**Kick-off: pneumatic escapement for rented feed lines**

A rental firm that hires out small-part feeding and assembly equipment needs an air-driven, single-finger escapement. The finger enters a feed track, holds back the queue, and withdraws to let parts pass. Units change hands every few weeks, get knocked about, and are often run with the speed controls left out. They must survive that. The firm's mechanics must be able to change every seal with hand tools.

We expect to make 800 a year. Works cost should stay under €110.

It must do the following:
- Stroke 12.7 mm (half an inch), which the user can shorten by at least 8 mm from outside.
- Give 66.7 N (15 lbf) out and 57.8 N (13 lbf) back at 5.5 bar with the finger unloaded, at up to 300 mm/s.
- Hold back a 1.3 kg queue, carried by the track, that pushes sideways on the finger with up to 12 N, and still withdraw at 2 bar.
- Reach at least 45 mm ahead of the housing, with at most 0.3 mm of free play to either side at the tip when new.
- Run on filtered air at 2 to 6 bar, 8 at most, through 4 mm tube. Use is indoors, IP40.
- Stay within 145 × 38 × 28 mm with the finger out, fittings included but not tubes, and within 170 g, since several ride on one changeover plate.

It must fit:
- the track bracket: four M3 screws at 20 × 17.5 mm, with two 3 mm dowels midway, 17.5 mm apart;
- a front plate on four M3 screws at 13.5 × 17.5 mm;
- the firm's own fingers: two M4 screws 13.5 mm apart, the first 4.5 mm from the moving member's end;
- 4 mm round magnetic cylinder switches.

We have CNC mills and lathes, grinding, sheet-metal work, welding and printing in house. Outside we use foundries, moulders, extruders, heat treaters, platers and pneumatics dealers.

## Design

### What the queue does to the finger

The track carries the 1.3 kg, so the finger sees only the 12 N push. At more than 45 mm of reach, that push is mostly a moment on whatever guides the finger. The drag it causes must be overcome at 2 bar. The other hard case is running without throttles, when both end stops take a full-speed blow.

### How big a cylinder

The outward force needs 66.7 N / 0.55 MPa = 121 mm², or a 12.4 mm bore before friction. A 12 mm bore gives only 62 N. A 16 mm bore would work, but it puts 111 N on a jammed part and widens the housing. I take 12.7 mm. That gives 126.7 mm² and 69.7 N out. With a 4.72 mm rod, 109.2 mm² is left for the return, or 60.1 N.

A spring return would save one air line. The outward stroke would then have to supply both forces, 124.5 N, which takes a 17 mm bore and room for the spring. Double-acting wins.

### In line, not stacked

Stacking an 8 mm slide over the cylinder would shorten the unit. However, 12.7 + 8 mm and three 3 mm walls come to 29.7 mm, over the 28 mm height. Side by side, the same 29.7 mm plus 14.2 mm of air fitting breaks the 38 mm width. In line, the housing is 60 × 19 × 24 mm: 38 mm of cylinder and 22 mm of guide. To save length, the slide's tail retracts into a hollow rod gland.

### A square slide in a plain channel

A finger on the piston rod would turn, so it needs a second rod. That means two closely parallel bores, with the side load beside the rod seal. A miniature ball rail guides well, but it would be a costly bought part, and knocks dent its races. I choose an 8 mm square slide in a plain greased channel.

At full reach, 20 mm of slide stays in the guide. The bearing points are 19.4 mm apart, so 12 N at the finger gives 12 × 66.1 / 19.4 = 41 N at the mouth and 29 N at the tail. At friction 0.15 that drags 10.5 N. With only 10 mm left inside, the reactions would be 72 and 60 N and the drag 20 N, and 2 bar would no longer withdraw the finger.

The slide is 42CrMo4, induction hardened and ground. The housing is 6061-T6, hard anodised. It holds about 18 cm³ of metal, so steel would add some 93 g and break the mass limit.

### Splitting the housing

A closed square hole would need broaching, and the slide could not be hooked onto the rod. So the body is L-shaped. A 5.5 mm shelf runs forward from the cylinder, and a channelled guide cap is screwed sideways onto it. The cap's joint face, channel and dowel seats are milled in one set-up. The shelf stands in front of the bore, so the bore is cut from the rear and closed by a screwed cap.

The rod's head lies in a T-slot in the slide's tail, with 0.3 mm of float at the neck. The piston therefore need not line up exactly with the guide, and side loads stay out of the rod seal.

### Getting air in beside a thin wall

Beside the bore the wall is only 3.1 mm, too thin for an M5 port. The ports sit 8 mm above the axis, where a 6.2 mm deep drilling still leaves 0.4 mm to the bore. Slanted 1 mm holes lead from the port floors to the cylinder. At 300 mm/s the air moves at 126.7 × 300 / 0.785 = 48 m/s through them. At 5.5 bar that costs at least ½ × 7.7 × 48² = 9 kPa, or 1.1 N going out. The holes also act as fixed orifices and hold an unthrottled slide to an estimated 1 m/s.

### Ends of stroke that forgive renters

The moving parts weigh about 49 g and carry 25 mJ at 1 m/s. Stopped in about 0.12 mm of polyurethane, that peaks near 400 N. In the rod's 2.7 mm neck this is at most 400 / 5.73 = 70 MPa in plain tension. The T-slot, open below, also bends the neck, and its corners are sharp. Its fatigue has to be worked out before release, with a radius that isn't in the model yet.

Going out, a bumper on the piston meets the gland. Coming back, the piston's hub meets a pad in the stroke adjuster. An ordinary set screw could be backed out under pressure, so the adjuster has a head inside the rear cap. It goes in from inside, gives 10 mm of adjustment, and is locked by a sealing nut.

### Made from bar

At 800 a year a die would have to be paid off on few parts, and every bore and thread would still need cutting. All eight made pieces are therefore milled or turned from bar. Piston, gland and rear cap get their seal grooves in the same chucking as the diameters they must match. The finger is C45, hardened against wear, with a small radius in its inside corner so that it does not crack in the quench.

Seals, O-rings, screws, dowels, cushions and the ring magnet for the switches are bought. So are the swivelling elbows, which let the 4 mm tubes leave downward or along the housing. A round-bottomed groove low on the port side takes the switches. There is no wiring in the unit.

### Assembly and seal changes

The gland goes in from the rear with its seals, against a shoulder, and an M3 set screw from below keeps it. The piston follows, then the rear cap with the adjuster already inside. The slide is lowered over the rod's head. The guide cap goes on its dowels and is tightened while the slide is stroked by hand. Finger and elbows come last.

For service, the guide cap comes off, the slide lifts away, and the rear cap unscrews. The piston pushes out, and the gland follows with a drift once its set screw is backed off. Keys, two spanners, a torque driver, a drift and a sleeve for stretching on the new seals are enough.

### Check against the brief

- **Stroke and adjustment:** met, 12.7 mm, shortened by up to 10 mm (8 asked).
- **Force at 5.5 bar:** in doubt. Seal friction, guide drag and air losses together must stay below 3.0 N out and 2.3 N back, about 4%, where 5 to 10% is usual. Unless tests at 300 mm/s prove it, the bore must grow.
- **300 mm/s:** to be tested; the air passages allow it.
- **Queue and withdrawal at 2 bar:** to be tested. The return gives about 19.5 N. The greased guide drags 10.5 N, and the dry finger at friction 0.25 another 3 N, 13.5 N in all. With friction 0.25 in the guide too, they drag 20.5 N and the finger may stick. A dry guide needs an estimated 4 bar, so regreasing belongs in the rental turnaround. If the firm can't promise that, the slide needs a low-friction coating.
- **Reach:** met, 50 mm against 45.
- **Tip play:** met, 0.02 + 0.04 × 50.2 / 19.4 = 0.12 mm nominal and about 0.17 mm at the slide and channel tolerances, with 0.3 allowed.
- **8 bar, knocks, and running without throttles:** to be tested, above all the cushions' life, the rod's neck and the exposed plastic elbows.
- **IP40:** met by gaps under 1 mm. There is no wiper, so fine dust gets in.
- **Size:** met, 129 × 33.2 × 24.6 mm with the elbows turned down, within 145 × 38 × 28 mm. Turned up, they exceed the height.
- **Mass:** estimated at 143 g, to be weighed.
- **Bracket, front plate, fingers, tube:** met. The front plate's holes in the guide cap have less than 3 mm of full thread, so its screws take 0.8 N m, and they may enter only 3.5 to 4.5 mm.
- **Switches:** the groove fits; switching at both ends is to be tested.
- **Seals by hand tools:** met; the lock nut and elbows are renewed whole.
- **Cost:** not costed; due against €110 before release. Bar stock, the plain guide and bought seals serve it.

Two more points stay open. The gland's set screw bears on a thin wall and takes no more than 0.15 N m; the firm needs a torque driver, or the gland a thicker wall. With the air vented, nothing holds the finger in place; the firm must say whether it needs a detent.

design.py (build123d, millimetres) builds the pieces and their assembly, and ends with product, the parts list, where each made piece names the folder of its shop programs. Its other words: bodies: what moves as one, the first standing still; joins: how the copies of a body hold; joints: a tree, each at 0 in the pose drawn; after: joints that move first; holds_by: the pair that keeps a setting, or hand, or load; stops: copies that meet at the end of a range; order: each copy with the way it comes from, and how far; show: about six seconds of the product at work; stands: false if it is held, hung or bolted down; mounted: what a wall, door or bench holds; comes_out: pulls right out; part_of: the larger machine; yearly: how many are made in a year; spec: the ratings, loads, sizes and flows of such a product; drives: what moves each axis; tools: tool points with their payload; tolerances: datums, sizes and fits that matter, by piece.

FILE: design.py
"""Single-finger pneumatic escapement: a double-acting cylinder that drives a square slide."""
import math

from build123d import *


# Threads: diameter, pitch
M3, M4, M5 = (3, 0.5), (4, 0.7), (5, 0.8)
CAP_THREAD = (14, 0.5)

# Housing; x runs from the rear face, y and z from the cylinder's axis
WIDTH, HEIGHT = 19, 24
CYLINDER_L, GUIDE_L = 38, 22
LENGTH = CYLINDER_L + GUIDE_L
EDGE = 0.4  # chamfer on outside edges
LEAD = 0.3  # lead-in at fits and threads
SEAM = 0.2  # gap between the guide cap and the cylinder part
CHANNEL = 8
SHELF_Y = CHANNEL / 2
SHELF_T = WIDTH / 2 - SHELF_Y
RUN_OUT = 0.6  # drilled beyond a blind reamed hole

# Guide screws: two M4 at the rear, and two M3 with low heads at the front, sunk below the front face's tapped holes
GUIDE_X = CYLINDER_L + GUIDE_L / 2
SCREW_PITCH_X, SCREW_PITCH_Z = 9, 15
SCREW_XS = [GUIDE_X + side * SCREW_PITCH_X / 2 for side in (-1, 1)]
SCREW_ZS = [side * SCREW_PITCH_Z / 2 for side in (-1, 1)]
SCREW_CLEAR = 4.3
COUNTERBORE_D, COUNTERBORE_DEPTH = 7.3, 4.5
GUIDE_SCREW_L = 14
HEAD_D, HEAD_H, HEAD_KEY = 7, 4, 3  # ISO 4762 M4
LOW_HEAD_D, LOW_HEAD_H, LOW_HEAD_KEY, LOW_SCREW_L = 5.5, 2, 2, 12  # DIN 7984 M3
LOW_CLEAR, LOW_BORE_D, LOW_BORE_DEPTH = 3.4, 5.8, COUNTERBORE_DEPTH + LOW_HEAD_H

# Dowels: tight in the guide cap; the shelf has a hole for the lower one and a slot for the upper one
DOWEL_D, DOWEL_L = 2.5, 10
DOWEL_SEAT = 5.5  # how deep it sits in the cap
DOWEL_ZS = [-7.5, 9]  # uneven, so that the cap fits one way only
DOWEL_SLIP, DOWEL_PRESS = 0.03, 0.02  # holes over and under size
DOWEL_SLOT_L, DOWEL_SLOT_MOUTH = 3, 3.4

# Grease pockets in the shelf and the channel's floor, between the places where the slide bears
GREASE_D, GREASE_DEPTH = 6, 0.4
MOUTH_EDGE = 0.2  # chamfer round the channel's mouth

# Tapped holes in the front face, for a stripper plate; they run out in the holes of the front guide screws.
# They take screws that enter 3.5 to 4.5 mm, at 0.8 N m.
FRONT_PITCH_Y, CORNER_PITCH_Z = 13.5, 17.5
CORNER_ZS = [side * CORNER_PITCH_Z / 2 for side in (-1, 1)]
FRONT_THREAD_L, FRONT_DRILL_L = 5.75, LENGTH - SCREW_XS[1]

# Mounting face on the far side
MOUNT_X, MOUNT_PITCH_X = 22, 20
MOUNT_XS = [MOUNT_X + side * MOUNT_PITCH_X / 2 for side in (-1, 1)]
MOUNT_THREAD_L, MOUNT_DRILL_L = 5.5, 6.5
MOUNT_PIN_D, MOUNT_PIN_L = 3, 4  # for ISO 8734 dowels

# Air ports, M5 to ISO 965, for fittings with the 4 mm stud and gasket of ISO 16030
PORT_PITCH = 23.5
PORT_Z = 8
PORT_XS = [CYLINDER_L / 2 + side * PORT_PITCH / 2 for side in (-1, 1)]
PORT_THREAD_L, PORT_DRILL_L = 5, 6.2  # a bottoming tap with 1.5 pitches of lead leaves 3.8 of full thread
# The slanted feed holes are fixed orifices: with no throttles, they keep the slide to about 1 m/s
FEED_D, FEED_L = 1, 4.5
FEED_BACK, FEED_DOWN = 1.1, 1  # from the port's axis, on its floor
FEED_SLANT, FEED_RAKE = 22, 12  # degrees down and back
DRILL_POINT = 140

# C-slot for 4 mm round magnetic switches
SLOT_MOUTH, SLOT_Z = 3, -6.75
SLOT_D, SLOT_Y = 4.1, -7.4

# Cylinder
BORE, STROKE = 12.7, 12.7
BARREL_D = BORE + 0.03  # as bored; anodising takes 0.025 and polishing gives 0.01 back, which ends in 12.7 H8
ROD_D, ROD_PLAY = 4.76, 0.04
CUP_SECTION, CUP_H = 1.6, 1.6  # 1/16 inch U-cup on the rod
CUP_GROOVE = 1.85
SEAL_ROOT_D, SEAL_W, SEAL_WEB, SEAL_FOOT, SEAL_GROOVE = 9.5, 1.4, 1, 0.5, 1.6  # compact double-acting piston seal
SEAL_PROUD, SEAL_GRIP = 0.15, 0.1  # by which lips and crown, and the piston seal's foot, stand out before fitting
CORD, CORD_GROOVE, CORD_DEPTH = 1, 1.5, 0.8  # O-rings
LAND = 0.8  # beside each groove

# Rear cap; the adjuster's head and the piston's hub enter its well
CAP_FLANGE_D, CAP_FLANGE_L, CAP_FLATS, CAP_FLATS_L = 15.8, 4, 13, 2.5
CAP_NECK_D, CAP_L = 13, 4
WELL_D, WELL_X = 10.6, 0.8
CAP_SEAT_D = CAP_NECK_D + 2 * CORD_DEPTH
CAP_CORE_D = CAP_THREAD[0] - CAP_THREAD[1]
CAP_TAP_L, CAP_CORE_L = 4.85, 5.6
SEAL_LEAD = 30  # degrees, where a seal enters the bore

# Stroke adjuster, M5: its head carries the pad that cushions the return stroke, and keeps it captive
ADJUSTER_OUT = 19
ADJUSTER_SHANK_L = ADJUSTER_OUT + WELL_X
ADJUSTER_KEY, KEY_DEPTH, KEY_PILOT_D, KEY_PILOT_L = 2.5, 3, 2.6, 4
ADJUSTER_RELIEF_D, ADJUSTER_RELIEF_L = 3.8, 1.1
ADJUSTER_HEAD_D, ADJUSTER_HEAD_H = 9, 1.9
PAD_D, PAD_H, PAD_SUNK = 7, 1.5, 0.8
PAD_X = WELL_X + ADJUSTER_HEAD_H - PAD_SUNK
STOP_X = PAD_X + PAD_H
ADJUSTER_TRAVEL = 10  # by which the stroke can be shortened
NUT_FLATS, NUT_H, NUT_SEAL_D, NUT_SEAL_H = 8, 4, 7, 1
NUT_SQUEEZE = 0.2  # by which the insert stands out, at the face and in the thread, before fitting

# Piston, in one piece with its rod
PISTON_D = BORE - 0.12
MAGNET_D, MAGNET_BORE, MAGNET_H = 10, 7, 2
GLUE_GAP = 0.1  # on the diameter
HUB_D, HUB_L = MAGNET_BORE - GLUE_GAP, MAGNET_H + 0.3  # the hub meets the pad, and the magnet doesn't
GROOVE_Z = HUB_L + LAND
PISTON_L = GROOVE_Z + SEAL_GROOVE + LAND
BUMPER_D, BUMPER_BORE, BUMPER_H = 10, 4, 1
BUMPER_SEAT_D, BUMPER_SEAT_L = 4.2, 1.1  # a groove that keeps the bumper, and lets the wheel run out
PISTON_X = STOP_X + STROKE

# Rod gland: a cartridge that slips into the barrel, kept by a set screw from below
GLAND_X = PISTON_X + PISTON_L + BUMPER_H
GLAND_D, GLAND_WEB = BORE - 0.02, 4.2  # a close slip fit, which keeps it near the axis under the set screw
GLAND_NECK_D, GLAND_NECK_L = 11.6, 7.3  # air flows round the neck
GLAND_MOUTH_D = 7  # the cup's groove is open toward the piston, but for a low rim that the cup snaps past
AIR_GROOVE_W, AIR_GROOVE_DEPTH = 1.5, 0.4  # a cross in the face, which lets air under the seated bumper
GLAND_RING_BORE, GLAND_RING_Z = 11, GLAND_NECK_L + LAND
GLAND_ROOT_D = 11.3  # floor of the O-ring's groove; the ring stays squeezed on the set screw's side too
KEEPER_GROOVE, KEEPER_L = 3.2, 6  # ISO 4026 M3
KEEPER_Z = GLAND_RING_Z + CORD_GROOVE + LAND
GLAND_L = KEEPER_Z + KEEPER_GROOVE + LAND
KEEPER_X = GLAND_X + KEEPER_Z + KEEPER_GROOVE / 2
BORE_L = GLAND_X + GLAND_L
RECESS_D, TAIL_GAP = 9.9, 0.5  # room for the slide's tail, and its gap to the gland when retracted
RECESS_L = CYLINDER_L + LEAD

# Slide; extended, 20 mm of it stay in the guide
SLIDE_H, SLIDE_W = CHANNEL - 0.06, CHANNEL - 0.04  # anodising takes 0.025 of the play in height, and none in width
SLIDE_EDGE, TIP_EDGE = 0.3, 0.7
SLIDE_OUT = 43
TAIL_X = GLAND_X + GLAND_WEB + TAIL_GAP + STROKE
TIP_X = LENGTH + SLIDE_OUT
SLIDE_L = TIP_X - TAIL_X
TAIL_D, TAIL_L = RECESS_D - 0.4, 11.2
TAIL_LEAD_L, TAIL_LEAD = 0.4, 30  # the tail rides up on the grease over this ramp, in mm and degrees

# Coupling: the rod's head lies in a T-slot that is open below, and floats 0.3 each way across the axis
T_LIP, T_NECK_W, T_HEAD_W, T_HEAD_L = 2, 3.3, 6, 2
ROD_HEAD_D, ROD_HEAD_L = 4.4, T_HEAD_L - 0.08  # it passes the cup's lip without touching it
ROD_NECK_D, ROD_NECK_L = T_NECK_W - 0.6, T_LIP + 0.3
ROD_TAPER_L = 0.5  # opens the cup's lip
ROD_END_Z = TAIL_X + T_LIP + T_HEAD_L - PISTON_X
ROD_NECK_Z = ROD_END_Z - ROD_HEAD_L - ROD_NECK_L

# Finger; its holes are measured back from the slide's end
FINGER_W, FINGER_STRIP_L, FINGER_STRIP_H, FINGER_LEG = 8, 22, 3.4, 7
FINGER_EDGE, FINGER_ROOT = 0.25, 0.5  # the radius in the corner keeps it from cracking in the quench
TOOL_FIRST, TOOL_PITCH = 4.5, 13.5
TOOL_XS = [-TOOL_FIRST - TOOL_PITCH, -TOOL_FIRST]
FINGER_SCREW_L = 10
WASHER_D, WASHER_BORE, WASHER_H, WASHER_SPLIT = 7.8, 4.3, 1.2, 0.3  # ASME B18.21.1 No. 8 heavy, which fits M4; pressed flat

# Miniature push-in elbow, M5 for 4 mm tube; heights from the port's face, lengths from the thread's axis
GASKET_D, GASKET_H = 7.2, 0.5
GASKET_SQUEEZE = 0.1
ELBOW_STUD_L, ELBOW_ORIFICE = 4, 2.5
ELBOW_THREAD_L = ELBOW_STUD_L - GASKET_H
ELBOW_HEX, ELBOW_HEX_TOP, ELBOW_RIM_D, ELBOW_RIM_TOP = 8, 5, 7.8, 6.2
ELBOW_STEM_D, ELBOW_STEM_TOP = 4, 8.2
ELBOW_HUB_D, ELBOW_HUB_TOP = 7.6, 8
ELBOW_AXIS, ELBOW_KNEE_D = 9.5, 7
ELBOW_NECK_L, ELBOW_SHOULDER_L, ELBOW_BARREL_L, ELBOW_BARREL_D = 4.5, 7, 14.5, 9.4
RELEASE_D, RELEASE_H, RELEASE_GAP = 8, 1, 0.5
TUBE_D, TUBE_STOP, SLEEVE_D, SLEEVE_L = 4, 3, 6, 4.5
BARB, BARB_L = 0.4, 0.8  # keeps the body on its stem and the collar in the body
ELBOW_TURNS = [35, 25]  # where each hexagon came tight

UP = (Align.CENTER, Align.CENTER, Align.MIN)
DOWN = (Align.CENTER, Align.CENTER, Align.MAX)


def core(thread):
    """The tap drill of a thread."""
    return round(thread[0] - thread[1], 2)


def pilot(d):
    """The drill that goes ahead of a reamer."""
    return round(0.95 * d - 0.01, 1)


def point_length(d):
    """The length of a drill's point."""
    return d / 2 / math.tan(math.radians(DRILL_POINT / 2))


def side_plane(y, out):
    """A plane across Y that looks toward out * Y."""
    return Plane((0, y, 0), x_dir=(1, 0, 0), z_dir=(0, out, 0))


def side_points(xs, zs, out):
    """A grid of places on such a plane."""
    return [(x, -out * z) for x in xs for z in zs]


def turned(outline):
    """A solid of revolution about Z, from (radius, z) corners."""
    with BuildPart() as solid:
        with BuildSketch(Plane.XZ) as half:
            Polygon(*outline, align=None)
        revolve(half.sketch, axis=Axis.Z)
    return solid.part


def hole_tool(d, depth, drill_d=None, drill_depth=None, point=True):
    """A hole down from z = 0: d to its depth with a lead-in, then the drill's run-out and point."""
    r, drill_r = d / 2, (drill_d or d) / 2
    bottom = drill_depth or depth
    outline = [(0, 0), (r + LEAD, 0), (r, -LEAD), (r, -depth)]
    if drill_d:
        outline += [(drill_r, -depth), (drill_r, -bottom)]
    return turned([*outline, (0, -bottom - point * point_length(2 * drill_r))])


def feed_hole(port_x):
    """Where a feed hole starts on its port's floor, and its direction."""
    depth = PORT_DRILL_L + point_length(core(M5) - 2 * math.hypot(FEED_BACK, FEED_DOWN))
    way = Vector(-math.tan(math.radians(FEED_RAKE)), 1, -math.tan(math.radians(FEED_SLANT)))
    return Vector(port_x - FEED_BACK, -WIDTH / 2 + depth, PORT_Z - FEED_DOWN), way.normalized()


def make_cylinder_body():
    lead_l = (CAP_CORE_D - BARREL_D) / 2 / math.tan(math.radians(SEAL_LEAD))
    bore = turned([(0, 0), (CAP_SEAT_D / 2 + LEAD * math.tan(math.radians(SEAL_LEAD)), 0), (CAP_SEAT_D / 2, LEAD), (CAP_SEAT_D / 2, CORD_GROOVE),
                   (CAP_THREAD[0] / 2, CORD_GROOVE), (CAP_THREAD[0] / 2, CAP_TAP_L), (CAP_CORE_D / 2, CAP_TAP_L), (CAP_CORE_D / 2, CAP_CORE_L),
                   (BARREL_D / 2, CAP_CORE_L + lead_l), (BARREL_D / 2, BORE_L), (RECESS_D / 2, BORE_L), (RECESS_D / 2, RECESS_L), (0, RECESS_L)])
    port = hole_tool(M5[0], PORT_THREAD_L, core(M5), PORT_DRILL_L)
    keeper_thread = hole_tool(M3[0], HEIGHT / 2, point=False)
    guide_threads = [hole_tool(size[0], SHELF_T - 1, point=False) for size in (M4, M3)]
    dowel_hole = hole_tool(DOWEL_D + DOWEL_SLIP, SHELF_T - 1, point=False)
    front_thread = hole_tool(M3[0], FRONT_THREAD_L, core(M3), FRONT_DRILL_L, point=False)
    mount_thread = hole_tool(M3[0], MOUNT_THREAD_L, core(M3), MOUNT_DRILL_L)
    mount_pin = hole_tool(MOUNT_PIN_D, MOUNT_PIN_L, pilot(MOUNT_PIN_D), MOUNT_PIN_L + RUN_OUT)
    with BuildPart() as body:
        # The shelf runs the whole length; the cylinder part stands on it
        with BuildSketch(side_plane(SHELF_Y, 1)) as shelf:
            Rectangle(LENGTH, HEIGHT, align=(Align.MIN, Align.CENTER))
            chamfer(shelf.vertices(), EDGE)
        extrude(amount=SHELF_T)
        with BuildSketch(side_plane(SHELF_Y, -1)) as block:
            Rectangle(CYLINDER_L, HEIGHT, align=(Align.MIN, Align.CENTER))
            chamfer(block.vertices(), EDGE)
        extrude(amount=WIDTH / 2 + SHELF_Y)
        sides = body.faces().filter_by(Axis.Y).sort_by(Axis.Y)
        chamfer(sides[0].edges() + sides[-1].edges(), EDGE)
        with BuildSketch(Plane.XY):
            with Locations((LENGTH, SHELF_Y)):
                Rectangle(LEAD * math.sqrt(2), LEAD * math.sqrt(2), rotation=45)
        extrude(amount=HEIGHT / 2, both=True, mode=Mode.SUBTRACT)
        # Bore, from the rear: cap seat and thread, barrel, opening for the slide's tail; the thread of the gland's set screw
        with Locations(Plane.YZ):
            add(bore, mode=Mode.SUBTRACT)
        with Locations(Plane((KEEPER_X, 0, -HEIGHT / 2), z_dir=(0, 0, -1))):
            add(keeper_thread, mode=Mode.SUBTRACT)
        # Sensor slot
        with BuildSketch(Plane.YZ):
            with Locations((SLOT_Y, SLOT_Z)):
                Circle(SLOT_D / 2)
                Rectangle(SLOT_D, SLOT_MOUTH, align=(Align.MAX, Align.CENTER))
        extrude(amount=CYLINDER_L, mode=Mode.SUBTRACT)
        # Air ports and feed holes
        with Locations(side_plane(-WIDTH / 2, -1)), Locations(*side_points(PORT_XS, [PORT_Z], -1)):
            add(port, mode=Mode.SUBTRACT)
        for x in PORT_XS:
            start, way = feed_hole(x)
            with Locations(Plane(start - way, z_dir=way)):
                Cylinder(FEED_D / 2, FEED_L + 1, align=UP, mode=Mode.SUBTRACT)
        # Threads, dowel hole and dowel slot for the guide cap
        with BuildSketch(side_plane(SHELF_Y, 1)):
            with Locations(*side_points([GUIDE_X], DOWEL_ZS[1:], 1)):
                SlotOverall(DOWEL_SLOT_L, DOWEL_D + DOWEL_SLIP, rotation=90)
        extrude(amount=SHELF_T, mode=Mode.SUBTRACT)
        for y, out in ((SHELF_Y, -1), (WIDTH / 2, 1)):
            with Locations(side_plane(y, out)):
                for x, guide_thread in zip(SCREW_XS, guide_threads):
                    with Locations(*side_points([x], SCREW_ZS, out)):
                        add(guide_thread, mode=Mode.SUBTRACT)
                with Locations(*side_points([GUIDE_X], DOWEL_ZS[:1], out)):
                    add(dowel_hole, mode=Mode.SUBTRACT)
                with Locations(*side_points([GUIDE_X], DOWEL_ZS[1:], out)):
                    Cone(0, DOWEL_SLOT_MOUTH / 2, DOWEL_SLOT_MOUTH / 2, align=DOWN, mode=Mode.SUBTRACT)
        # Grease pocket
        with Locations(side_plane(SHELF_Y, -1)), Locations((GUIDE_X, 0)):
            Cylinder(GREASE_D / 2, GREASE_DEPTH, align=DOWN, mode=Mode.SUBTRACT)
        # Front and mounting holes
        with Locations(Plane.YZ.offset(LENGTH)), Locations(*[(FRONT_PITCH_Y / 2, z) for z in CORNER_ZS]):
            add(front_thread, mode=Mode.SUBTRACT)
        with Locations(side_plane(WIDTH / 2, 1)):
            with Locations(*side_points(MOUNT_XS, CORNER_ZS, 1)):
                add(mount_thread, mode=Mode.SUBTRACT)
            with Locations(*side_points([MOUNT_X], CORNER_ZS, 1)):
                add(mount_pin, mode=Mode.SUBTRACT)
    return body.part


def make_guide_cap():
    """Its origin lies on the slide's axis, in the middle of the guide."""
    xs = [x - GUIDE_X for x in SCREW_XS]
    dowel_seat = hole_tool(DOWEL_D - DOWEL_PRESS, DOWEL_SEAT, pilot(DOWEL_D), DOWEL_SEAT + RUN_OUT)
    front_thread = hole_tool(M3[0], FRONT_DRILL_L, point=False)
    with BuildPart() as cap:
        with BuildSketch(side_plane(SHELF_Y, -1)) as outline:
            with Locations((GUIDE_L / 2, 0)):
                Rectangle(GUIDE_L - SEAM, HEIGHT, align=(Align.MAX, Align.CENTER))
            chamfer(outline.vertices(), EDGE)
        extrude(amount=WIDTH / 2 + SHELF_Y)
        chamfer(cap.faces().sort_by(Axis.Y)[0].edges(), EDGE)
        # Channel for the slide, with a lead-in on both lips, a chamfer round its mouth and a grease pocket in its floor
        with BuildSketch(Plane.YZ):
            Rectangle(CHANNEL, CHANNEL)
            with Locations((SHELF_Y, -CHANNEL / 2), (SHELF_Y, CHANNEL / 2)):
                Rectangle(LEAD * math.sqrt(2), LEAD * math.sqrt(2), rotation=45)
        extrude(amount=GUIDE_L / 2, both=True, mode=Mode.SUBTRACT)
        with BuildSketch(Plane.YZ.offset(GUIDE_L / 2 - MOUTH_EDGE)):
            with Locations((-CHANNEL / 2, 0)):
                Rectangle(2 * CHANNEL, CHANNEL, align=(Align.MIN, Align.CENTER))
        extrude(amount=MOUTH_EDGE, taper=-45, mode=Mode.SUBTRACT)
        with Locations(side_plane(-CHANNEL / 2, 1)):
            Cylinder(GREASE_D / 2, GREASE_DEPTH, align=DOWN, mode=Mode.SUBTRACT)
        # Screw, dowel and front holes
        with Locations(side_plane(-WIDTH / 2, -1)):
            with Locations(*side_points(xs[:1], SCREW_ZS, -1)):
                CounterBoreHole(SCREW_CLEAR / 2, COUNTERBORE_D / 2, COUNTERBORE_DEPTH)
            with Locations(*side_points(xs[1:], SCREW_ZS, -1)):
                CounterBoreHole(LOW_CLEAR / 2, LOW_BORE_D / 2, LOW_BORE_DEPTH)
                Hole(COUNTERBORE_D / 2, COUNTERBORE_DEPTH)
        with Locations(side_plane(SHELF_Y, 1)), Locations(*side_points([0], DOWEL_ZS, 1)):
            add(dowel_seat, mode=Mode.SUBTRACT)
        with Locations(Plane.YZ.offset(GUIDE_L / 2)), Locations(*[(-FRONT_PITCH_Y / 2, z) for z in CORNER_ZS]):
            add(front_thread, mode=Mode.SUBTRACT)
    return cap.part


def make_slide():
    """Its origin is the middle of the tail."""
    ramp, tail_r = TAIL_LEAD_L * math.tan(math.radians(TAIL_LEAD)), TAIL_D / 2
    with BuildPart() as slide:
        with BuildSketch(Plane.YZ):
            Rectangle(SLIDE_W, SLIDE_H)
        extrude(amount=SLIDE_L)
        chamfer(slide.edges().filter_by(Axis.X), SLIDE_EDGE)
        with BuildSketch(Plane.XZ):
            with Locations((SLIDE_L, -SLIDE_H / 2), (SLIDE_L, SLIDE_H / 2)):
                Rectangle(TIP_EDGE * math.sqrt(2), TIP_EDGE * math.sqrt(2), rotation=45)
        extrude(amount=SLIDE_W / 2, both=True, mode=Mode.SUBTRACT)
        # The tail's corners are rounded off to enter the gland, and its end has a ramp all round
        with BuildSketch(Plane.XY):
            Polygon((0, tail_r - ramp), (TAIL_LEAD_L, tail_r), (TAIL_L, tail_r), (TAIL_L, CHANNEL), (0, CHANNEL), align=None)
        revolve(axis=Axis.X, mode=Mode.SUBTRACT)
        for plane, half in ((Plane.XY, SLIDE_W / 2), (Plane.XZ, SLIDE_H / 2)):
            with BuildSketch(plane):
                Polygon((0, half - ramp), (TAIL_LEAD_L, half), (0, half), align=None)
                mirror(about=Plane.XZ)
            extrude(amount=CHANNEL, both=True, mode=Mode.SUBTRACT)
        # T-slot for the rod's head
        for x, width, length in ((0, T_NECK_W, T_LIP), (T_LIP, T_HEAD_W, T_HEAD_L)):
            with BuildSketch(Plane.YZ.offset(x)):
                Circle(width / 2)
                Rectangle(width, SLIDE_H, align=(Align.CENTER, Align.MAX))
            extrude(amount=length, mode=Mode.SUBTRACT)
        # Tooling threads
        with Locations(*[(SLIDE_L + x, 0, SLIDE_H / 2) for x in TOOL_XS]):
            CounterSinkHole(M4[0] / 2, M4[0] / 2 + LEAD, counter_sink_angle=90)
    return slide.part


def make_finger():
    """Its origin is the middle of the inside corner, which meets the slide's top and end."""
    with BuildPart() as finger:
        with BuildSketch(Plane.XY.offset(-SLIDE_H)):
            with Locations((FINGER_LEG, 0)):
                Rectangle(FINGER_STRIP_L + FINGER_LEG, FINGER_W, align=(Align.MAX, Align.CENTER))
        extrude(amount=SLIDE_H + FINGER_STRIP_H)
        chamfer(finger.faces().sort_by(Axis.Z)[-1].edges(), FINGER_EDGE)
        Box(FINGER_STRIP_L, FINGER_W, SLIDE_H, align=(Align.MAX, Align.CENTER, Align.MAX), mode=Mode.SUBTRACT)
        chamfer(finger.faces().sort_by(Axis.Z)[0].edges(), FINGER_EDGE)
        fillet(finger.edges().filter_by(Axis.Y).sort_by_distance((0, 0, 0))[0], FINGER_ROOT)
        with Locations(*[(x, 0, FINGER_STRIP_H) for x in TOOL_XS]):
            Hole(SCREW_CLEAR / 2)
    return finger.part


def make_piston():
    """Along z from the hub's face: hub, piston, rod, neck and head."""
    hub_r, r, rod_r, head_r = HUB_D / 2, PISTON_D / 2, (ROD_D - ROD_PLAY) / 2, ROD_HEAD_D / 2
    with BuildPart() as piston:
        with BuildSketch(Plane.XZ):
            Polygon((0, 0), (hub_r - LEAD, 0), (hub_r, LEAD), (hub_r, HUB_L), (r - LEAD, HUB_L), (r, HUB_L + LEAD), (r, PISTON_L - LEAD), (r - LEAD, PISTON_L),
                    (rod_r, PISTON_L), (rod_r, ROD_NECK_Z - ROD_TAPER_L), (head_r, ROD_NECK_Z), (head_r, ROD_END_Z - LEAD), (head_r - LEAD, ROD_END_Z),
                    (0, ROD_END_Z), align=None)
            for d, z, width in ((SEAL_ROOT_D, GROOVE_Z, SEAL_GROOVE), (BUMPER_SEAT_D, PISTON_L, BUMPER_SEAT_L), (ROD_NECK_D, ROD_NECK_Z, ROD_NECK_L)):
                with Locations((d / 2, z)):
                    Rectangle(r, width, align=Align.MIN, mode=Mode.SUBTRACT)
        revolve(axis=Axis.Z)
    return piston.part


def make_rod_gland():
    """Along z from the face that the bumper meets."""
    r, neck_r, mouth_r, recess_r = GLAND_D / 2, GLAND_NECK_D / 2, GLAND_MOUTH_D / 2, RECESS_D / 2
    with BuildPart() as gland:
        with BuildSketch(Plane.XZ):
            Polygon((mouth_r + LEAD, 0), (neck_r - LEAD, 0), (neck_r, LEAD), (neck_r, GLAND_NECK_L), (r, GLAND_NECK_L), (r, GLAND_L - LEAD), (r - LEAD, GLAND_L),
                    (recess_r + LEAD, GLAND_L), (recess_r, GLAND_L - LEAD), (recess_r, GLAND_WEB), (ROD_D / 2, GLAND_WEB), (ROD_D / 2, LAND), (mouth_r, LAND),
                    (mouth_r, LEAD), align=None)
            # Grooves for the cup, the O-ring and the set screw
            for inner, z, depth, width in ((ROD_D / 2, LAND, CUP_SECTION, CUP_GROOVE), (GLAND_ROOT_D / 2, GLAND_RING_Z, CORD, CORD_GROOVE),
                                           (neck_r, KEEPER_Z, CORD, KEEPER_GROOVE)):
                with Locations((inner, z)):
                    Rectangle(depth, width, align=Align.MIN, mode=Mode.SUBTRACT)
        revolve(axis=Axis.Z)
        with BuildSketch():
            Rectangle(GLAND_D, AIR_GROOVE_W)
            Rectangle(AIR_GROOVE_W, GLAND_D)
        extrude(amount=AIR_GROOVE_DEPTH, mode=Mode.SUBTRACT)
    return gland.part


def make_rear_cap():
    """Along z; its flange seats on z = 0."""
    r, flange_r, well_r = CAP_THREAD[0] / 2, CAP_FLANGE_D / 2, WELL_D / 2
    with BuildPart() as cap:
        with BuildSketch(Plane.XZ):
            Polygon((M5[0] / 2, -CAP_FLANGE_L), (flange_r - LEAD, -CAP_FLANGE_L), (flange_r, LEAD - CAP_FLANGE_L), (flange_r, 0), (CAP_NECK_D / 2, 0),
                    (CAP_NECK_D / 2, CORD_GROOVE), (r, CORD_GROOVE), (r, CAP_L - EDGE), (r - EDGE, CAP_L), (well_r, CAP_L),
                    (well_r, WELL_X), (M5[0] / 2, WELL_X), align=None)
        revolve(axis=Axis.Z)
        with BuildSketch(Plane.XY.offset(-CAP_FLANGE_L)):
            Circle(CAP_FLANGE_D)
            Rectangle(2 * CAP_FLANGE_D, CAP_FLATS, mode=Mode.SUBTRACT)
        extrude(amount=CAP_FLATS_L, mode=Mode.SUBTRACT)
    return cap.part


def make_stroke_adjuster():
    """Along z from its outer end, which takes the key."""
    r, relief_r, head_r, top = M5[0] / 2, ADJUSTER_RELIEF_D / 2, ADJUSTER_HEAD_D / 2, ADJUSTER_SHANK_L + ADJUSTER_HEAD_H
    key_pilot = hole_tool(KEY_PILOT_D, KEY_PILOT_L)
    with BuildPart() as adjuster:
        with BuildSketch(Plane.XZ):
            Polygon((0, 0), (r - 0.12 * M5[0], 0), (r, 0.12 * M5[0]), (r, ADJUSTER_SHANK_L - ADJUSTER_RELIEF_L), (relief_r, ADJUSTER_SHANK_L - ADJUSTER_RELIEF_L),
                    (relief_r, ADJUSTER_SHANK_L), (head_r, ADJUSTER_SHANK_L), (head_r, top - LEAD), (head_r - LEAD, top), (0, top), align=None)
        revolve(axis=Axis.Z)
        # Pocket for the pad, and hexagon socket
        with Locations((0, 0, top)):
            Cylinder((PAD_D + GLUE_GAP) / 2, PAD_SUNK, align=DOWN, mode=Mode.SUBTRACT)
        with Locations(Plane.YX):
            add(key_pilot, mode=Mode.SUBTRACT)
        with BuildSketch():
            RegularPolygon(ADJUSTER_KEY / 2, 6, major_radius=False)
        extrude(amount=KEY_DEPTH, mode=Mode.SUBTRACT)
    return adjuster.part


def make_stop_pad():
    with BuildPart() as pad:
        Cylinder(PAD_D / 2, PAD_H, align=UP)
    return pad.part


def make_piston_seal():
    """A foot that fills the groove, and a narrower web with a round crown; its middle lies on z = 0."""
    foot_r, crown_r = SEAL_ROOT_D / 2 - SEAL_GRIP, BORE / 2 + SEAL_PROUD - SEAL_WEB / 2
    with BuildPart() as seal:
        with BuildSketch(Plane.XZ):
            with Locations((foot_r, 0)):
                Rectangle(SEAL_FOOT, SEAL_W, align=(Align.MIN, Align.CENTER))
                Rectangle(crown_r - foot_r, SEAL_WEB, align=(Align.MIN, Align.CENTER))
            with Locations((crown_r, 0)):
                Circle(SEAL_WEB / 2)
        revolve(axis=Axis.Z)
    return seal.part


def make_rod_cup():
    """A U-cup with its heel on z = 0 and its lips toward +z."""
    a, b, middle = ROD_D / 2, ROD_D / 2 + CUP_SECTION, (ROD_D + CUP_SECTION) / 2
    return turned([(a, 0), (b, 0), (b, 0.5 * CUP_H), (b + SEAL_PROUD, CUP_H), (middle + 0.3 * CUP_SECTION, CUP_H), (middle, 0.5 * CUP_H),
                   (middle - 0.3 * CUP_SECTION, CUP_H), (a - SEAL_PROUD, CUP_H), (a, 0.5 * CUP_H)])


def o_ring(bore):
    with BuildPart() as ring:
        Torus((bore + CORD) / 2, CORD / 2)
    return ring.part


def flat_ring(d, bore, height):
    with BuildPart() as ring:
        Cylinder(d / 2, height, align=UP)
        Hole(bore / 2)
    return ring.part


def make_gland_o_ring():
    return o_ring(GLAND_RING_BORE)


def make_cap_o_ring():
    return o_ring(CAP_NECK_D)


def make_magnet():
    return flat_ring(MAGNET_D, MAGNET_BORE, MAGNET_H)


def make_bumper():
    return flat_ring(BUMPER_D, BUMPER_BORE, BUMPER_H)


def make_dowel():
    with BuildPart() as pin:
        Cylinder(DOWEL_D / 2, DOWEL_L, align=UP)
        chamfer(pin.edges().filter_by(GeomType.CIRCLE), DOWEL_D / 10)
    return pin.part


def cap_screw(d, length, head_d, head_h, key):
    with BuildPart() as screw:
        Cylinder(head_d / 2, head_h, align=UP)
        Cylinder(d / 2, length, align=DOWN)
        chamfer(screw.faces().sort_by(Axis.Z)[-1].edges(), 0.1 * d)
        chamfer(screw.faces().sort_by(Axis.Z)[0].edges(), 0.12 * d)
        with BuildSketch(Plane.XY.offset(head_h)):
            RegularPolygon(key / 2, 6, major_radius=False)
        extrude(amount=-0.55 * head_h, mode=Mode.SUBTRACT)
    return screw.part


def make_guide_screw():
    return cap_screw(M4[0], GUIDE_SCREW_L, HEAD_D, HEAD_H, HEAD_KEY)


def make_low_head_screw():
    return cap_screw(M3[0], LOW_SCREW_L, LOW_HEAD_D, LOW_HEAD_H, LOW_HEAD_KEY)


def make_finger_screw():
    return cap_screw(M4[0], FINGER_SCREW_L, HEAD_D, HEAD_H, HEAD_KEY)


def make_lock_washer():
    with BuildPart() as washer:
        Cylinder(WASHER_D / 2, WASHER_H, align=UP)
        Hole(WASHER_BORE / 2)
        with Locations(Location((WASHER_D / 2, 0, WASHER_H / 2), (30, 0, 0))):
            Box(WASHER_D * 0.6, WASHER_SPLIT, 4 * WASHER_H, mode=Mode.SUBTRACT)
    return washer.part


def make_gland_screw():
    with BuildPart() as screw:
        Cylinder(M3[0] / 2, KEEPER_L, align=DOWN)
        chamfer(screw.faces().sort_by(Axis.Z)[0].edges(), 0.12 * M3[0])
        with BuildSketch():
            RegularPolygon(M3[0] / 4, 6, major_radius=False)
        extrude(amount=-M3[0] * 2 / 3, mode=Mode.SUBTRACT)
    return screw.part


def hexagon(flats, z0, z1):
    """A hexagon with its corners turned off at both ends."""
    r, cone = flats / 2, flats / 10
    corners = turned([(0, z0), (r - 0.1, z0), (r + cone, z0 + 0.6 * cone), (r + cone, z1 - 0.6 * cone), (r - 0.1, z1), (0, z1)])
    with BuildPart() as solid:
        with BuildSketch(Plane.XY.offset(z0)) as section:
            RegularPolygon(r, 6, major_radius=False)
        extrude(section.sketch, amount=z1 - z0)
        add(corners, mode=Mode.INTERSECT)
    return solid.part


def make_sealing_nut():
    blank = hexagon(NUT_FLATS, 0, NUT_H)
    with BuildPart() as nut:
        add(blank)
        Hole(M5[0] / 2)
        Cylinder(NUT_SEAL_D / 2, NUT_SEAL_H, align=UP, mode=Mode.SUBTRACT)
    return nut.part


def make_nut_seal():
    return flat_ring(NUT_SEAL_D, M5[0] - 2 * NUT_SQUEEZE, NUT_SEAL_H + NUT_SQUEEZE)


def make_elbow_gasket():
    return flat_ring(GASKET_D, M5[0], GASKET_H + GASKET_SQUEEZE)


def make_elbow_stud():
    head = hexagon(ELBOW_HEX, GASKET_H, ELBOW_HEX_TOP)
    with BuildPart() as stud:
        add(head)
        with Locations((0, 0, -ELBOW_THREAD_L)):
            Cylinder(M5[0] / 2, ELBOW_THREAD_L + GASKET_H, align=UP)
        chamfer(stud.faces().sort_by(Axis.Z)[0].edges(), EDGE)
        with Locations((0, 0, ELBOW_HEX_TOP)):
            Cylinder(ELBOW_RIM_D / 2, ELBOW_RIM_TOP - ELBOW_HEX_TOP, align=UP)
            Cylinder(ELBOW_STEM_D / 2, ELBOW_STEM_TOP - ELBOW_HEX_TOP, align=UP)
        with Locations((0, 0, ELBOW_STEM_TOP)):
            Cylinder(ELBOW_STEM_D / 2 + BARB, BARB_L, align=DOWN)
        Hole(ELBOW_ORIFICE / 2)
    return stud.part


def make_elbow_body():
    """It swivels about z; the tube comes in from +x."""
    knee, hub, barrel = ELBOW_KNEE_D / 2, ELBOW_HUB_D / 2, ELBOW_BARREL_D / 2
    tube_axis = Plane.YZ.shift_origin((0, 0, ELBOW_AXIS))
    with BuildPart() as body:
        with BuildSketch(Plane.XZ):
            Polygon((0, ELBOW_RIM_TOP), (hub, ELBOW_RIM_TOP), (hub, ELBOW_HUB_TOP - EDGE), (knee, ELBOW_HUB_TOP), (knee, ELBOW_AXIS), (0, ELBOW_AXIS), align=None)
        revolve(axis=Axis.Z)
        with BuildSketch(Plane.XZ.shift_origin((0, 0, ELBOW_AXIS))) as leg:
            with BuildLine():
                CenterArc((0, 0), knee, 90, 90)
                Polyline((0, knee), (ELBOW_NECK_L, knee), (ELBOW_SHOULDER_L, barrel), (ELBOW_BARREL_L, barrel), (ELBOW_BARREL_L, 0), (-knee, 0))
            make_face()
            fillet(leg.vertices().filter_by_position(Axis.X, ELBOW_NECK_L, ELBOW_SHOULDER_L), knee)
            fillet(leg.vertices().group_by(Axis.X)[-1].sort_by(Axis.Y)[-1], 2 * EDGE)
        revolve(axis=Axis((0, 0, ELBOW_AXIS), (1, 0, 0)))
        with Locations((0, 0, ELBOW_STEM_TOP)):
            Cylinder(ELBOW_STEM_D / 2, ELBOW_STEM_TOP, align=DOWN, mode=Mode.SUBTRACT)
            Cylinder(ELBOW_STEM_D / 2 + BARB, BARB_L, align=DOWN, mode=Mode.SUBTRACT)
        Cylinder(ELBOW_ORIFICE / 2, ELBOW_AXIS + ELBOW_ORIFICE / 2 + 0.2, align=UP, mode=Mode.SUBTRACT)
        with Locations(tube_axis):
            Cylinder(ELBOW_ORIFICE / 2 - 0.1, ELBOW_BARREL_L, align=UP, mode=Mode.SUBTRACT)
        with Locations(tube_axis.offset(ELBOW_BARREL_L)):
            Cylinder(TUBE_D / 2 + 0.05, ELBOW_BARREL_L - TUBE_STOP, align=DOWN, mode=Mode.SUBTRACT)
            Cylinder(SLEEVE_D / 2, SLEEVE_L, align=DOWN, mode=Mode.SUBTRACT)
        with Locations(tube_axis.offset(ELBOW_BARREL_L - SLEEVE_L)):
            Cylinder(SLEEVE_D / 2 + BARB, BARB_L, align=UP, mode=Mode.SUBTRACT)
    return body.part


def make_elbow_collar():
    with BuildPart() as collar:
        with Locations(Plane.YZ.shift_origin((0, 0, ELBOW_AXIS)).offset(ELBOW_BARREL_L + RELEASE_GAP)):
            Cylinder(RELEASE_D / 2, RELEASE_H, align=UP)
            fillet(collar.faces().sort_by(Axis.X)[-1].edges(), EDGE)
            Cylinder(SLEEVE_D / 2, SLEEVE_L + RELEASE_GAP, align=DOWN)
            with Locations((0, 0, -SLEEVE_L - RELEASE_GAP)):
                Cylinder(SLEEVE_D / 2 + BARB, BARB_L, align=UP)
            Hole(TUBE_D / 2 + 0.05)
    return collar.part


AXIS_Z = HEIGHT / 2
FINGER_Z = AXIS_Z + SLIDE_H / 2


def forward(x):
    """On the cylinder's axis at x, with the piece's z toward the tip."""
    return Location((x, 0, AXIS_Z), (0, 90, 0))


def backward(x):
    return Location((x, 0, AXIS_Z), (0, -90, 0))


def sideways(x, y, z, turn=0):
    """With the piece's z toward the port side; z is measured from the cylinder's axis."""
    return Location((x, y, AXIS_Z + z), (90, 0, turn))

if __name__ == "__main__":
    dowel, guide_screw, low_head_screw = make_dowel(), make_guide_screw(), make_low_head_screw()
    lock_washer, finger_screw = make_lock_washer(), make_finger_screw()
    gasket, stud, elbow, collar = make_elbow_gasket(), make_elbow_stud(), make_elbow_body(), make_elbow_collar()
    assembly = Compound(children=[
        Location((0, 0, AXIS_Z)) * make_cylinder_body(),  # Cylinder body-1
        Location((GUIDE_X, 0, AXIS_Z)) * make_guide_cap(),  # Guide cap-1
        Location((TAIL_X, 0, AXIS_Z)) * make_slide(),  # Slide-1
        Location((TIP_X, 0, FINGER_Z)) * make_finger(),  # Finger-1
        forward(PISTON_X) * make_piston(),  # Piston-1
        forward(GLAND_X) * make_rod_gland(),  # Rod gland-1
        forward(0) * make_rear_cap(),  # Rear cap-1
        forward(-ADJUSTER_OUT) * make_stroke_adjuster(),  # Stroke adjuster-1
        forward(PAD_X) * make_stop_pad(),  # Stop pad-1
        forward(PISTON_X + GROOVE_Z + SEAL_GROOVE / 2) * make_piston_seal(),  # Piston seal-1
        backward(GLAND_X + LAND + CUP_GROOVE) * make_rod_cup(),  # Rod cup-1
        forward(GLAND_X + GLAND_RING_Z + CORD_GROOVE / 2) * make_gland_o_ring(),  # Gland O-ring-1
        forward(CORD_GROOVE / 2) * make_cap_o_ring(),  # Cap O-ring-1
        backward(PISTON_X + HUB_L) * make_magnet(),  # Magnet-1
        forward(PISTON_X + PISTON_L) * make_bumper(),  # Bumper-1
        Location((KEEPER_X, 0, AXIS_Z - GLAND_NECK_D / 2 - KEEPER_L), (180, 0, 0)) * make_gland_screw(),  # Gland screw-1
        backward(-CAP_FLANGE_L) * make_sealing_nut(),  # Sealing nut-1
        backward(NUT_SQUEEZE - CAP_FLANGE_L) * make_nut_seal(),  # Nut seal-1
        *[sideways(GUIDE_X, SHELF_Y - DOWEL_SEAT + DOWEL_L, z) * dowel for z in DOWEL_ZS],  # Dowel
        *[sideways(SCREW_XS[0], COUNTERBORE_DEPTH - WIDTH / 2, z) * guide_screw for z in SCREW_ZS],  # Guide screw
        *[sideways(SCREW_XS[1], LOW_BORE_DEPTH - WIDTH / 2, z) * low_head_screw for z in SCREW_ZS],  # Low-head screw
        *[Location((TIP_X + x, 0, FINGER_Z + FINGER_STRIP_H), (0, 0, 90)) * lock_washer for x in TOOL_XS],  # Lock washer
        *[Location((TIP_X + x, 0, FINGER_Z + FINGER_STRIP_H + WASHER_H)) * finger_screw for x in TOOL_XS],  # Finger screw
        *[sideways(x, GASKET_SQUEEZE - WIDTH / 2, PORT_Z) * gasket for x in PORT_XS],  # Elbow gasket
        *[sideways(x, -WIDTH / 2, PORT_Z, turn) * stud for x, turn in zip(PORT_XS, ELBOW_TURNS)],  # Elbow stud
        *[sideways(x, -WIDTH / 2, PORT_Z, -90) * elbow for x in PORT_XS],  # Elbow body
        *[sideways(x, -WIDTH / 2, PORT_Z, -90) * collar for x in PORT_XS],  # Elbow collar
    ])


def copies(name, count=2):
    return [f"{name}-{n + 1}" for n in range(count)]


def thread(size, male, start, end):
    return {"male": male, "d": size[0], "pitch": size[1], "from": [0, 0, start], "to": [0, 0, end]}


ANODISED = "#484835 anodised aluminium"
ELBOW = "push-in elbow M5, 4 mm tube, swivelling, 4 mm stud with gasket, 10 bar"
SEALING_NUT = "sealing lock nut M5 with nitrile insert"
FORWARD, BACK, ABOVE, BELOW, PORT_SIDE, FAR_SIDE = [1, 0, 0], [-1, 0, 0], [0, 0, 1], [0, 0, -1], [0, -1, 0], [0, 1, 0]
ADJUSTER_TURN = 360 * ADJUSTER_TRAVEL / M5[1]
RATED_N, PEAK_N, RETURN_N = 66.7, 97, 57.8  # going out at 5.5 and 8 bar, and coming back at 5.5 bar, less seal friction

# Supply: air at 2 to 6 bar (8 at most) from the host machine's 4/2 valve, through 4 mm tube and two meter-out throttles, which set 50 to 300 mm/s.
# Both cushions bear the 1 m/s that the feed holes allow without them: about 400 N.
# The rear elbow extends the slide and the front elbow retracts it. The unit has no electrics of its own.
product = {
    "name": "Single-finger pneumatic escapement, 12.7 mm bore",
    "yearly": 800,
    "pieces": {
        "Cylinder body": {"folder": "cylinder_body", "material": "aluminium 6061-T6", "finish": ANODISED,
                          "threads": [{"male": False, "d": CAP_THREAD[0], "pitch": CAP_THREAD[1], "from": [CORD_GROOVE, 0, 0], "to": [CAP_TAP_L, 0, 0]}]},
        "Guide cap": {"folder": "guide_cap", "material": "aluminium 6061-T6", "finish": ANODISED},
        "Slide": {"folder": "slide", "material": "alloy steel 42CrMo4", "finish": "ground steel"},
        "Finger": {"folder": "finger", "material": "steel C45", "finish": "blackened steel"},
        "Piston": {"folder": "piston", "material": "stainless steel 303", "finish": "stainless steel"},
        "Rod gland": {"folder": "rod_gland", "material": "phosphor bronze", "finish": "bronze"},
        "Rear cap": {"folder": "rear_cap", "material": "stainless steel 303", "finish": "stainless steel",
                     "threads": [thread(CAP_THREAD, True, CORD_GROOVE, CAP_L), thread(M5, False, -CAP_FLANGE_L, WELL_X)]},
        "Stroke adjuster": {"folder": "stroke_adjuster", "material": "steel C45", "finish": "blackened steel",
                            "threads": [thread(M5, True, 0, ADJUSTER_SHANK_L - ADJUSTER_RELIEF_L)]},
        "Piston seal": {"bought": "compact pneumatic piston seal 12.7 x 9.5 x 1.4, double-acting, NBR", "material": "rubber NBR", "finish": "black rubber", "grams": 0.08},
        "Rod cup": {"bought": "pneumatic U-cup rod seal 4.76 x 7.96 x 1.6, NBR", "material": "rubber NBR", "finish": "black rubber", "grams": 0.05},
        "Gland O-ring": {"bought": f"ORING {GLAND_RING_BORE}x{CORD}", "material": "rubber NBR"},
        "Cap O-ring": {"bought": f"ORING {CAP_NECK_D}x{CORD}", "material": "rubber NBR"},
        "Magnet": {"bought": "ring magnet 10 x 7 x 2, magnetised along, neodymium", "material": "neodymium magnet", "finish": "nickel", "grams": 0.6},
        "Bumper": {"bought": "polyurethane cushion washer 4 x 10 x 1, 90 Shore A", "material": "TPU", "finish": "#c89a3c plastic", "grams": 0.08},
        "Stop pad": {"bought": "polyurethane cushion disc 7 x 1.5, 90 Shore A", "material": "TPU", "finish": "#c89a3c plastic", "grams": 0.07},
        "Dowel": {"bought": "hardened dowel pin 2.5 m6 x 10, steel, ISO 8734", "material": "hardened steel, 60 HRC", "finish": "ground steel", "grams": 0.38},
        "Gland screw": {"bought": f"ISO4026 M3x{KEEPER_L}", "finish": "blackened steel"},
        "Sealing nut": {"bought": SEALING_NUT, "material": "steel", "finish": "zinc steel", "grams": 1, "threads": [thread(M5, False, NUT_SEAL_H, NUT_H)]},
        "Nut seal": {"bought": SEALING_NUT, "material": "rubber NBR", "finish": "black rubber", "grams": 0.03},
        "Guide screw": {"bought": f"ISO4762 M4x{GUIDE_SCREW_L}", "finish": "blackened steel"},
        "Low-head screw": {"bought": f"low-head socket cap screw DIN 7984 M3x{LOW_SCREW_L}", "material": "steel", "finish": "blackened steel", "grams": 0.9,
                           "threads": [thread(M3, True, 0, -LOW_SCREW_L)]},
        "Lock washer": {"bought": "spring lock washer No. 8 heavy, ASME B18.21.1, 4.3 x 7.8 x 1.2", "material": "spring steel", "finish": "blackened steel", "grams": 0.31},
        "Finger screw": {"bought": f"ISO4762 M4x{FINGER_SCREW_L}", "finish": "blackened steel"},
        "Elbow gasket": {"bought": ELBOW, "material": "rubber NBR", "finish": "black rubber", "grams": 0.05},  # nitrile on a steel core that the hexagon seats on
        "Elbow stud": {"bought": ELBOW, "material": "brass", "finish": "nickel", "grams": 2.5, "threads": [thread(M5, True, 0, -ELBOW_THREAD_L)]},
        "Elbow body": {"bought": ELBOW, "material": "pbt", "finish": "black plastic", "grams": 2},
        "Elbow collar": {"bought": ELBOW, "material": "pom", "finish": "black plastic", "grams": 0.15},
    },
    "bodies": {
        "housing": ["Cylinder body-1"],
        # The rod's head floats in the slide's T-slot, and the seal in its groove
        "slide": ["Slide-1", "Finger-1", "Piston-1", "Magnet-1", "Bumper-1", "Piston seal-1", *copies("Lock washer"), *copies("Finger screw")],
        "adjuster": ["Stroke adjuster-1", "Stop pad-1"],
        "lock nut": ["Sealing nut-1", "Nut seal-1"],
        # Each collar is pressed in to free its tube
        "rear elbow": ["Elbow body-1", "Elbow collar-1"],
        "front elbow": ["Elbow body-2", "Elbow collar-2"],
    },
    "joins": [
        ["Magnet-1", "Piston-1", "glue"],  # epoxy
        ["Stop pad-1", "Stroke adjuster-1", "glue"],  # cyanoacrylate
        ["Bumper-1", "Piston-1", "press"],  # stretched over the rod into its groove
        *[[dowel_copy, "Guide cap-1", "press"] for dowel_copy in copies("Dowel")],
        # Medium-strength thread locker, which a key or spanner undoes; it keeps the rear cap in when the lock nut is loosened
        *[[screwed, "Cylinder body-1", "glue"] for screwed in ["Rear cap-1", "Gland screw-1", *copies("Guide screw"), *copies("Low-head screw")]],
        *[[screwed, "Slide-1", "glue"] for screwed in copies("Finger screw")],
    ],
    "joints": [
        {"name": "stroke", "type": "slide", "on": "housing", "moves": "slide", "at": [GUIDE_X, 0, AXIS_Z], "axis": FORWARD, "range": [-STROKE, 0]},
        # Screwing the adjuster in shortens the stroke at its rear end. Backed right out, its head meets the rear cap; inward, this is its working range
        {"name": "stroke setting", "type": "screw", "on": "housing", "moves": "adjuster", "at": [0, 0, AXIS_Z], "axis": FORWARD, "pitch": M5[1],
         "range": [0, ADJUSTER_TURN], "after": {"lock nut": -ADJUSTER_TURN}, "holds_by": ["Sealing nut-1", "Rear cap-1"]},
        {"name": "lock nut", "type": "screw", "on": "adjuster", "moves": "lock nut", "at": [0, 0, AXIS_Z], "axis": FORWARD, "pitch": M5[1],
         "range": [-360 * (ADJUSTER_OUT - CAP_FLANGE_L) / M5[1], 0], "comes_out": True},
        # The swivel seal inside each elbow holds it by friction
        *[{"name": f"{end} elbow swivel", "type": "hinge", "on": "housing", "moves": f"{end} elbow", "at": [x, -WIDTH / 2 - ELBOW_RIM_TOP, AXIS_Z + PORT_Z],
           "axis": PORT_SIDE, "holds_by": [f"Elbow body-{n}", f"Elbow stud-{n}"]} for n, end, x in zip((1, 2), ("rear", "front"), PORT_XS)],
    ],
    "stops": [
        {"joint": "stroke", "at": 0, "between": ["Bumper-1", "Rod gland-1"]},
        {"joint": "stroke", "at": -STROKE, "between": ["Piston-1", "Stop pad-1"]},
        {"joint": "stroke setting", "at": 0, "between": ["Stroke adjuster-1", "Rear cap-1"]},
    ],
    "drives": [{"joint": "stroke", "by": ["Cylinder body-1", "Piston-1"], "rated": RATED_N, "peak": PEAK_N, "speed": 300}],
    "tools": [{"on": "Finger-1", "at": [TIP_X + FINGER_LEG, 0, AXIS_Z], "payload_kg": 1.3}],  # the queue of parts that it holds back; the track carries them
    # Torques in N m: gland screw 0.15, rear cap 3, lock nut 1.5, guide screws 2 (M4) and 1 (M3), finger screws 3, elbows 1.
    # Barrel, seals, T-slot, channel and both grease pockets are greased with lithium grease, NLGI 2, before the pieces go in.
    # To change the seals: take off the guide cap, lift the slide off the rod's head, unscrew the rear cap and push the piston out;
    # then back off the gland screw and push the gland out after it, with a drift from the front.
    # The piston seal and O-rings are stretched on over a sleeve, and the rod cup is pushed in past the gland's rim, heel first
    "order": [
        {"put": ["Cylinder body-1"]},
        {"group": "gland", "steps": [
            {"put": ["Rod gland-1"]},
            {"put": ["Rod cup-1"], "from": BACK, "travel": 5},
            {"put": ["Gland O-ring-1"], "from": BACK, "travel": 11}]},
        {"put": ["@gland"], "from": BACK, "travel": 40},
        {"put": ["Gland screw-1"], "from": BELOW, "travel": 8},
        {"group": "piston", "steps": [
            {"put": ["Piston-1"]},
            {"put": ["Magnet-1"], "from": BACK, "travel": 5},
            {"put": ["Piston seal-1"], "from": BACK, "travel": 7},
            {"put": ["Bumper-1"], "from": FORWARD, "travel": 25}]},
        {"put": ["@piston"], "from": BACK, "travel": 47},
        {"group": "stop", "steps": [
            {"put": ["Stroke adjuster-1"]},
            {"put": ["Stop pad-1"], "from": FORWARD, "travel": 3}]},
        {"group": "rear", "steps": [
            {"put": ["Rear cap-1"]},
            {"put": ["Cap O-ring-1"], "from": FORWARD, "travel": 6},
            {"put": ["@stop"], "from": FORWARD, "travel": 25}]},
        {"put": ["@rear"], "from": BACK, "travel": 8},
        {"put": ["Sealing nut-1", "Nut seal-1"], "from": BACK, "travel": 20},
        {"put": ["Slide-1"], "from": ABOVE, "travel": 18},
        {"group": "guide", "steps": [
            {"put": ["Guide cap-1"]},
            {"put": copies("Dowel"), "from": FAR_SIDE, "travel": 8}]},
        {"put": ["@guide"], "from": PORT_SIDE, "travel": 20},
        {"put": [*copies("Guide screw"), *copies("Low-head screw")], "from": PORT_SIDE, "travel": 22},
        {"put": ["Finger-1"], "from": ABOVE, "travel": 12},
        {"put": copies("Lock washer"), "from": ABOVE, "travel": 5},
        {"put": copies("Finger screw"), "from": ABOVE, "travel": 14},
        *[{"put": [f"Elbow {part}-{n}" for part in ("gasket", "stud", "body", "collar")], "from": PORT_SIDE, "travel": 8} for n in (1, 2)],
    ],
    "show": [
        {"move": {"stroke": -STROKE}, "seconds": 0.25}, {"move": {"stroke": -STROKE}, "seconds": 0.6},
        {"move": {"stroke": 0}, "seconds": 0.25}, {"move": {"stroke": 0}, "seconds": 0.9},
    ] * 3,
    # Sizes hold before anodising. Across the axis, barrel, gland, rod, dowels, channel and T-slot add up to 0.25 of the coupling's 0.3 of float.
    "tolerances": {
        "Cylinder body": {"general": "ISO 2768-mK", "datums": [[GUIDE_X, SHELF_Y, 1 - HEIGHT / 2], [PISTON_X, 0, BARREL_D / 2], [0, 0, HEIGHT / 2 - 2]],
                          "features": [{"at": [PISTON_X, 0, BARREL_D / 2], "size": [-0.008, 0.008], "position": 0.08, "ra": 0.4},
                                       {"at": [CORD_GROOVE / 2, 0, CAP_SEAT_D / 2], "size": "H9", "position": 0.05, "ra": 1.6},
                                       {"at": [BORE_L, 0, (RECESS_D + BORE) / 4], "place": 0.05}, {"at": [CYLINDER_L, 0, HEIGHT / 2 - 2], "place": 0.05},
                                       {"at": [GUIDE_X, SHELF_Y + 2, DOWEL_ZS[0] + (DOWEL_D + DOWEL_SLIP) / 2], "size": "H7", "position": 0.05},
                                       {"at": [GUIDE_X, SHELF_Y + 2, DOWEL_ZS[1] + DOWEL_SLOT_L / 2], "size": "H9", "position": 0.05},
                                       *[{"at": [MOUNT_X + MOUNT_PIN_D / 2, WIDTH / 2 - 2, z], "size": "H7", "position": 0.05} for z in CORNER_ZS],
                                       *[{"at": [x, 2 - WIDTH / 2, PORT_Z + M5[0] / 2], "position": 0.1} for x in PORT_XS]]},
        "Guide cap": {"general": "ISO 2768-mK", "datums": [[0, SHELF_Y, HEIGHT / 2 - 1], [0, 0, CHANNEL / 2], [SEAM - GUIDE_L / 2, 0, HEIGHT / 2 - 2]],
                      "features": [{"at": [GUIDE_L / 3, -CHANNEL / 2, 0], "place": 0.01}, {"at": [0, 0, -CHANNEL / 2], "place": 0.01},
                                   *[{"at": [(DOWEL_D - DOWEL_PRESS) / 2, SHELF_Y - 2, z], "size": "H7", "position": 0.03} for z in DOWEL_ZS]]},
        "Slide": {"general": "ISO 2768-mK", "datums": [[SLIDE_L / 2, SLIDE_W / 2, 0], [SLIDE_L / 2, 0, SLIDE_H / 2], [T_LIP + T_HEAD_L, 0, 0]],
                  "features": [{"at": [SLIDE_L / 2, -SLIDE_W / 2, 0], "place": 0.005, "ra": 0.4}, {"at": [SLIDE_L / 2, 0, -SLIDE_H / 2], "place": 0.005, "ra": 0.4},
                               {"at": [T_LIP / 2, 0, T_NECK_W / 2], "size": "H11", "position": 0.12},
                               {"at": [TAIL_L / 2, TAIL_D / 2 / math.sqrt(2), TAIL_D / 2 / math.sqrt(2)], "size": "h11", "position": 0.12},
                               {"at": [T_LIP, 0, (T_NECK_W + T_HEAD_W) / 4], "place": 0.03}, {"at": [0, 0, (T_NECK_W + T_HEAD_W) / 4], "place": 0.05}]},
        "Piston": {"general": "ISO 2768-fH", "datums": [[(ROD_D - ROD_PLAY) / 2, 0, ROD_END_Z / 2], [0, 0, ROD_END_Z]],
                   "features": [{"at": [(ROD_D - ROD_PLAY) / 2, 0, ROD_END_Z / 2], "size": "h7", "ra": 0.2},
                                {"at": [PISTON_D / 2, 0, PISTON_L - LAND / 2], "size": "h8", "position": 0.03},
                                {"at": [SEAL_ROOT_D / 2, 0, GROOVE_Z + SEAL_GROOVE / 2], "size": "h9", "position": 0.03, "ra": 1.6},
                                {"at": [HUB_D / 2, 0, HUB_L / 2], "size": "h9"},
                                {"at": [ROD_NECK_D / 2, 0, ROD_NECK_Z + ROD_NECK_L / 2], "size": "h11", "position": 0.04},
                                {"at": [(ROD_NECK_D + ROD_HEAD_D) / 4, 0, ROD_END_Z - ROD_HEAD_L], "place": 0.03}, {"at": [0, 0, 0], "place": 0.05}]},
        "Rod gland": {"general": "ISO 2768-fH", "datums": [[GLAND_D / 2, 0, KEEPER_Z - LAND / 2], [(RECESS_D + GLAND_D) / 4, 0, GLAND_L]],
                      "features": [{"at": [GLAND_D / 2, 0, KEEPER_Z - LAND / 2], "size": "h7"},
                                   {"at": [ROD_D / 2, 0, GLAND_WEB - LAND], "size": "H7", "position": 0.02, "ra": 0.8},
                                   {"at": [ROD_D / 2 + CUP_SECTION, 0, LAND + CUP_GROOVE / 2], "size": "H9", "position": 0.03, "ra": 1.6},
                                   {"at": [GLAND_ROOT_D / 2, 0, GLAND_RING_Z + CORD_GROOVE / 2], "size": "h9", "position": 0.03, "ra": 1.6},
                                   {"at": [RECESS_D / 2, 0, GLAND_NECK_L], "size": "H11", "position": 0.05},
                                   {"at": [(ROD_D + RECESS_D) / 4, 0, GLAND_WEB], "place": 0.05}]},
        "Rear cap": {"general": "ISO 2768-fH", "datums": [[(CAP_SEAT_D + CAP_FLANGE_D) / 4, 0, 0], [CAP_THREAD[0] / 2, 0, CAP_L - 1]],
                     "features": [{"at": [CAP_NECK_D / 2, 0, CORD_GROOVE / 2], "size": "h9", "position": 0.03, "ra": 1.6},
                                  {"at": [ADJUSTER_HEAD_D / 2, 0, WELL_X], "place": 0.05}]},
        "Stroke adjuster": {"general": "ISO 2768-fH", "datums": [[PAD_D / 2, 0, ADJUSTER_SHANK_L], [M5[0] / 2, 0, ADJUSTER_SHANK_L / 2]],
                            "features": [{"at": [0, 0, ADJUSTER_OUT + PAD_X], "place": 0.05}]},
    },
    "stands": False,
    "mounted": ["Cylinder body-1"],
    "part_of": "parts feed track",
    "spec": {
        "grams": 143,
        "size": [129, 33, 25],
        "ip": 40,
        "mates": [["Cylinder body-1", "M5"], ["Cylinder body-1", "M3"], ["Slide-1", "M4"]],
        "work": [{"drive": "stroke", "by": "fluid", "out": "stroke", "travel": STROKE, "newtons": RETURN_N, "rated": RATED_N}],
        "loads": [{"in": "Cylinder body-1", "bar": 8},
                  {"on": "Finger-1", "newtons": 12, "way": [0, 1, 0], "at": [TIP_X + FINGER_LEG / 2, -FINGER_W / 2, AXIS_Z]}],  # 0.6 N m at the guide
        # 300 mm/s asks for a clear bore of 0.6
        "flows": [{"of": "air", "bar": 6, "in": [x, -WIDTH / 2 - ELBOW_AXIS, AXIS_Z + PORT_Z - ELBOW_BARREL_L], "out": room, "bore": 0.8}
                  for x, room in zip(PORT_XS, ([STOP_X + STROKE / 2, 0, AXIS_Z], [GLAND_X - BUMPER_H / 2, 0, AXIS_Z + (BUMPER_D + BORE) / 4]))],
    },
}
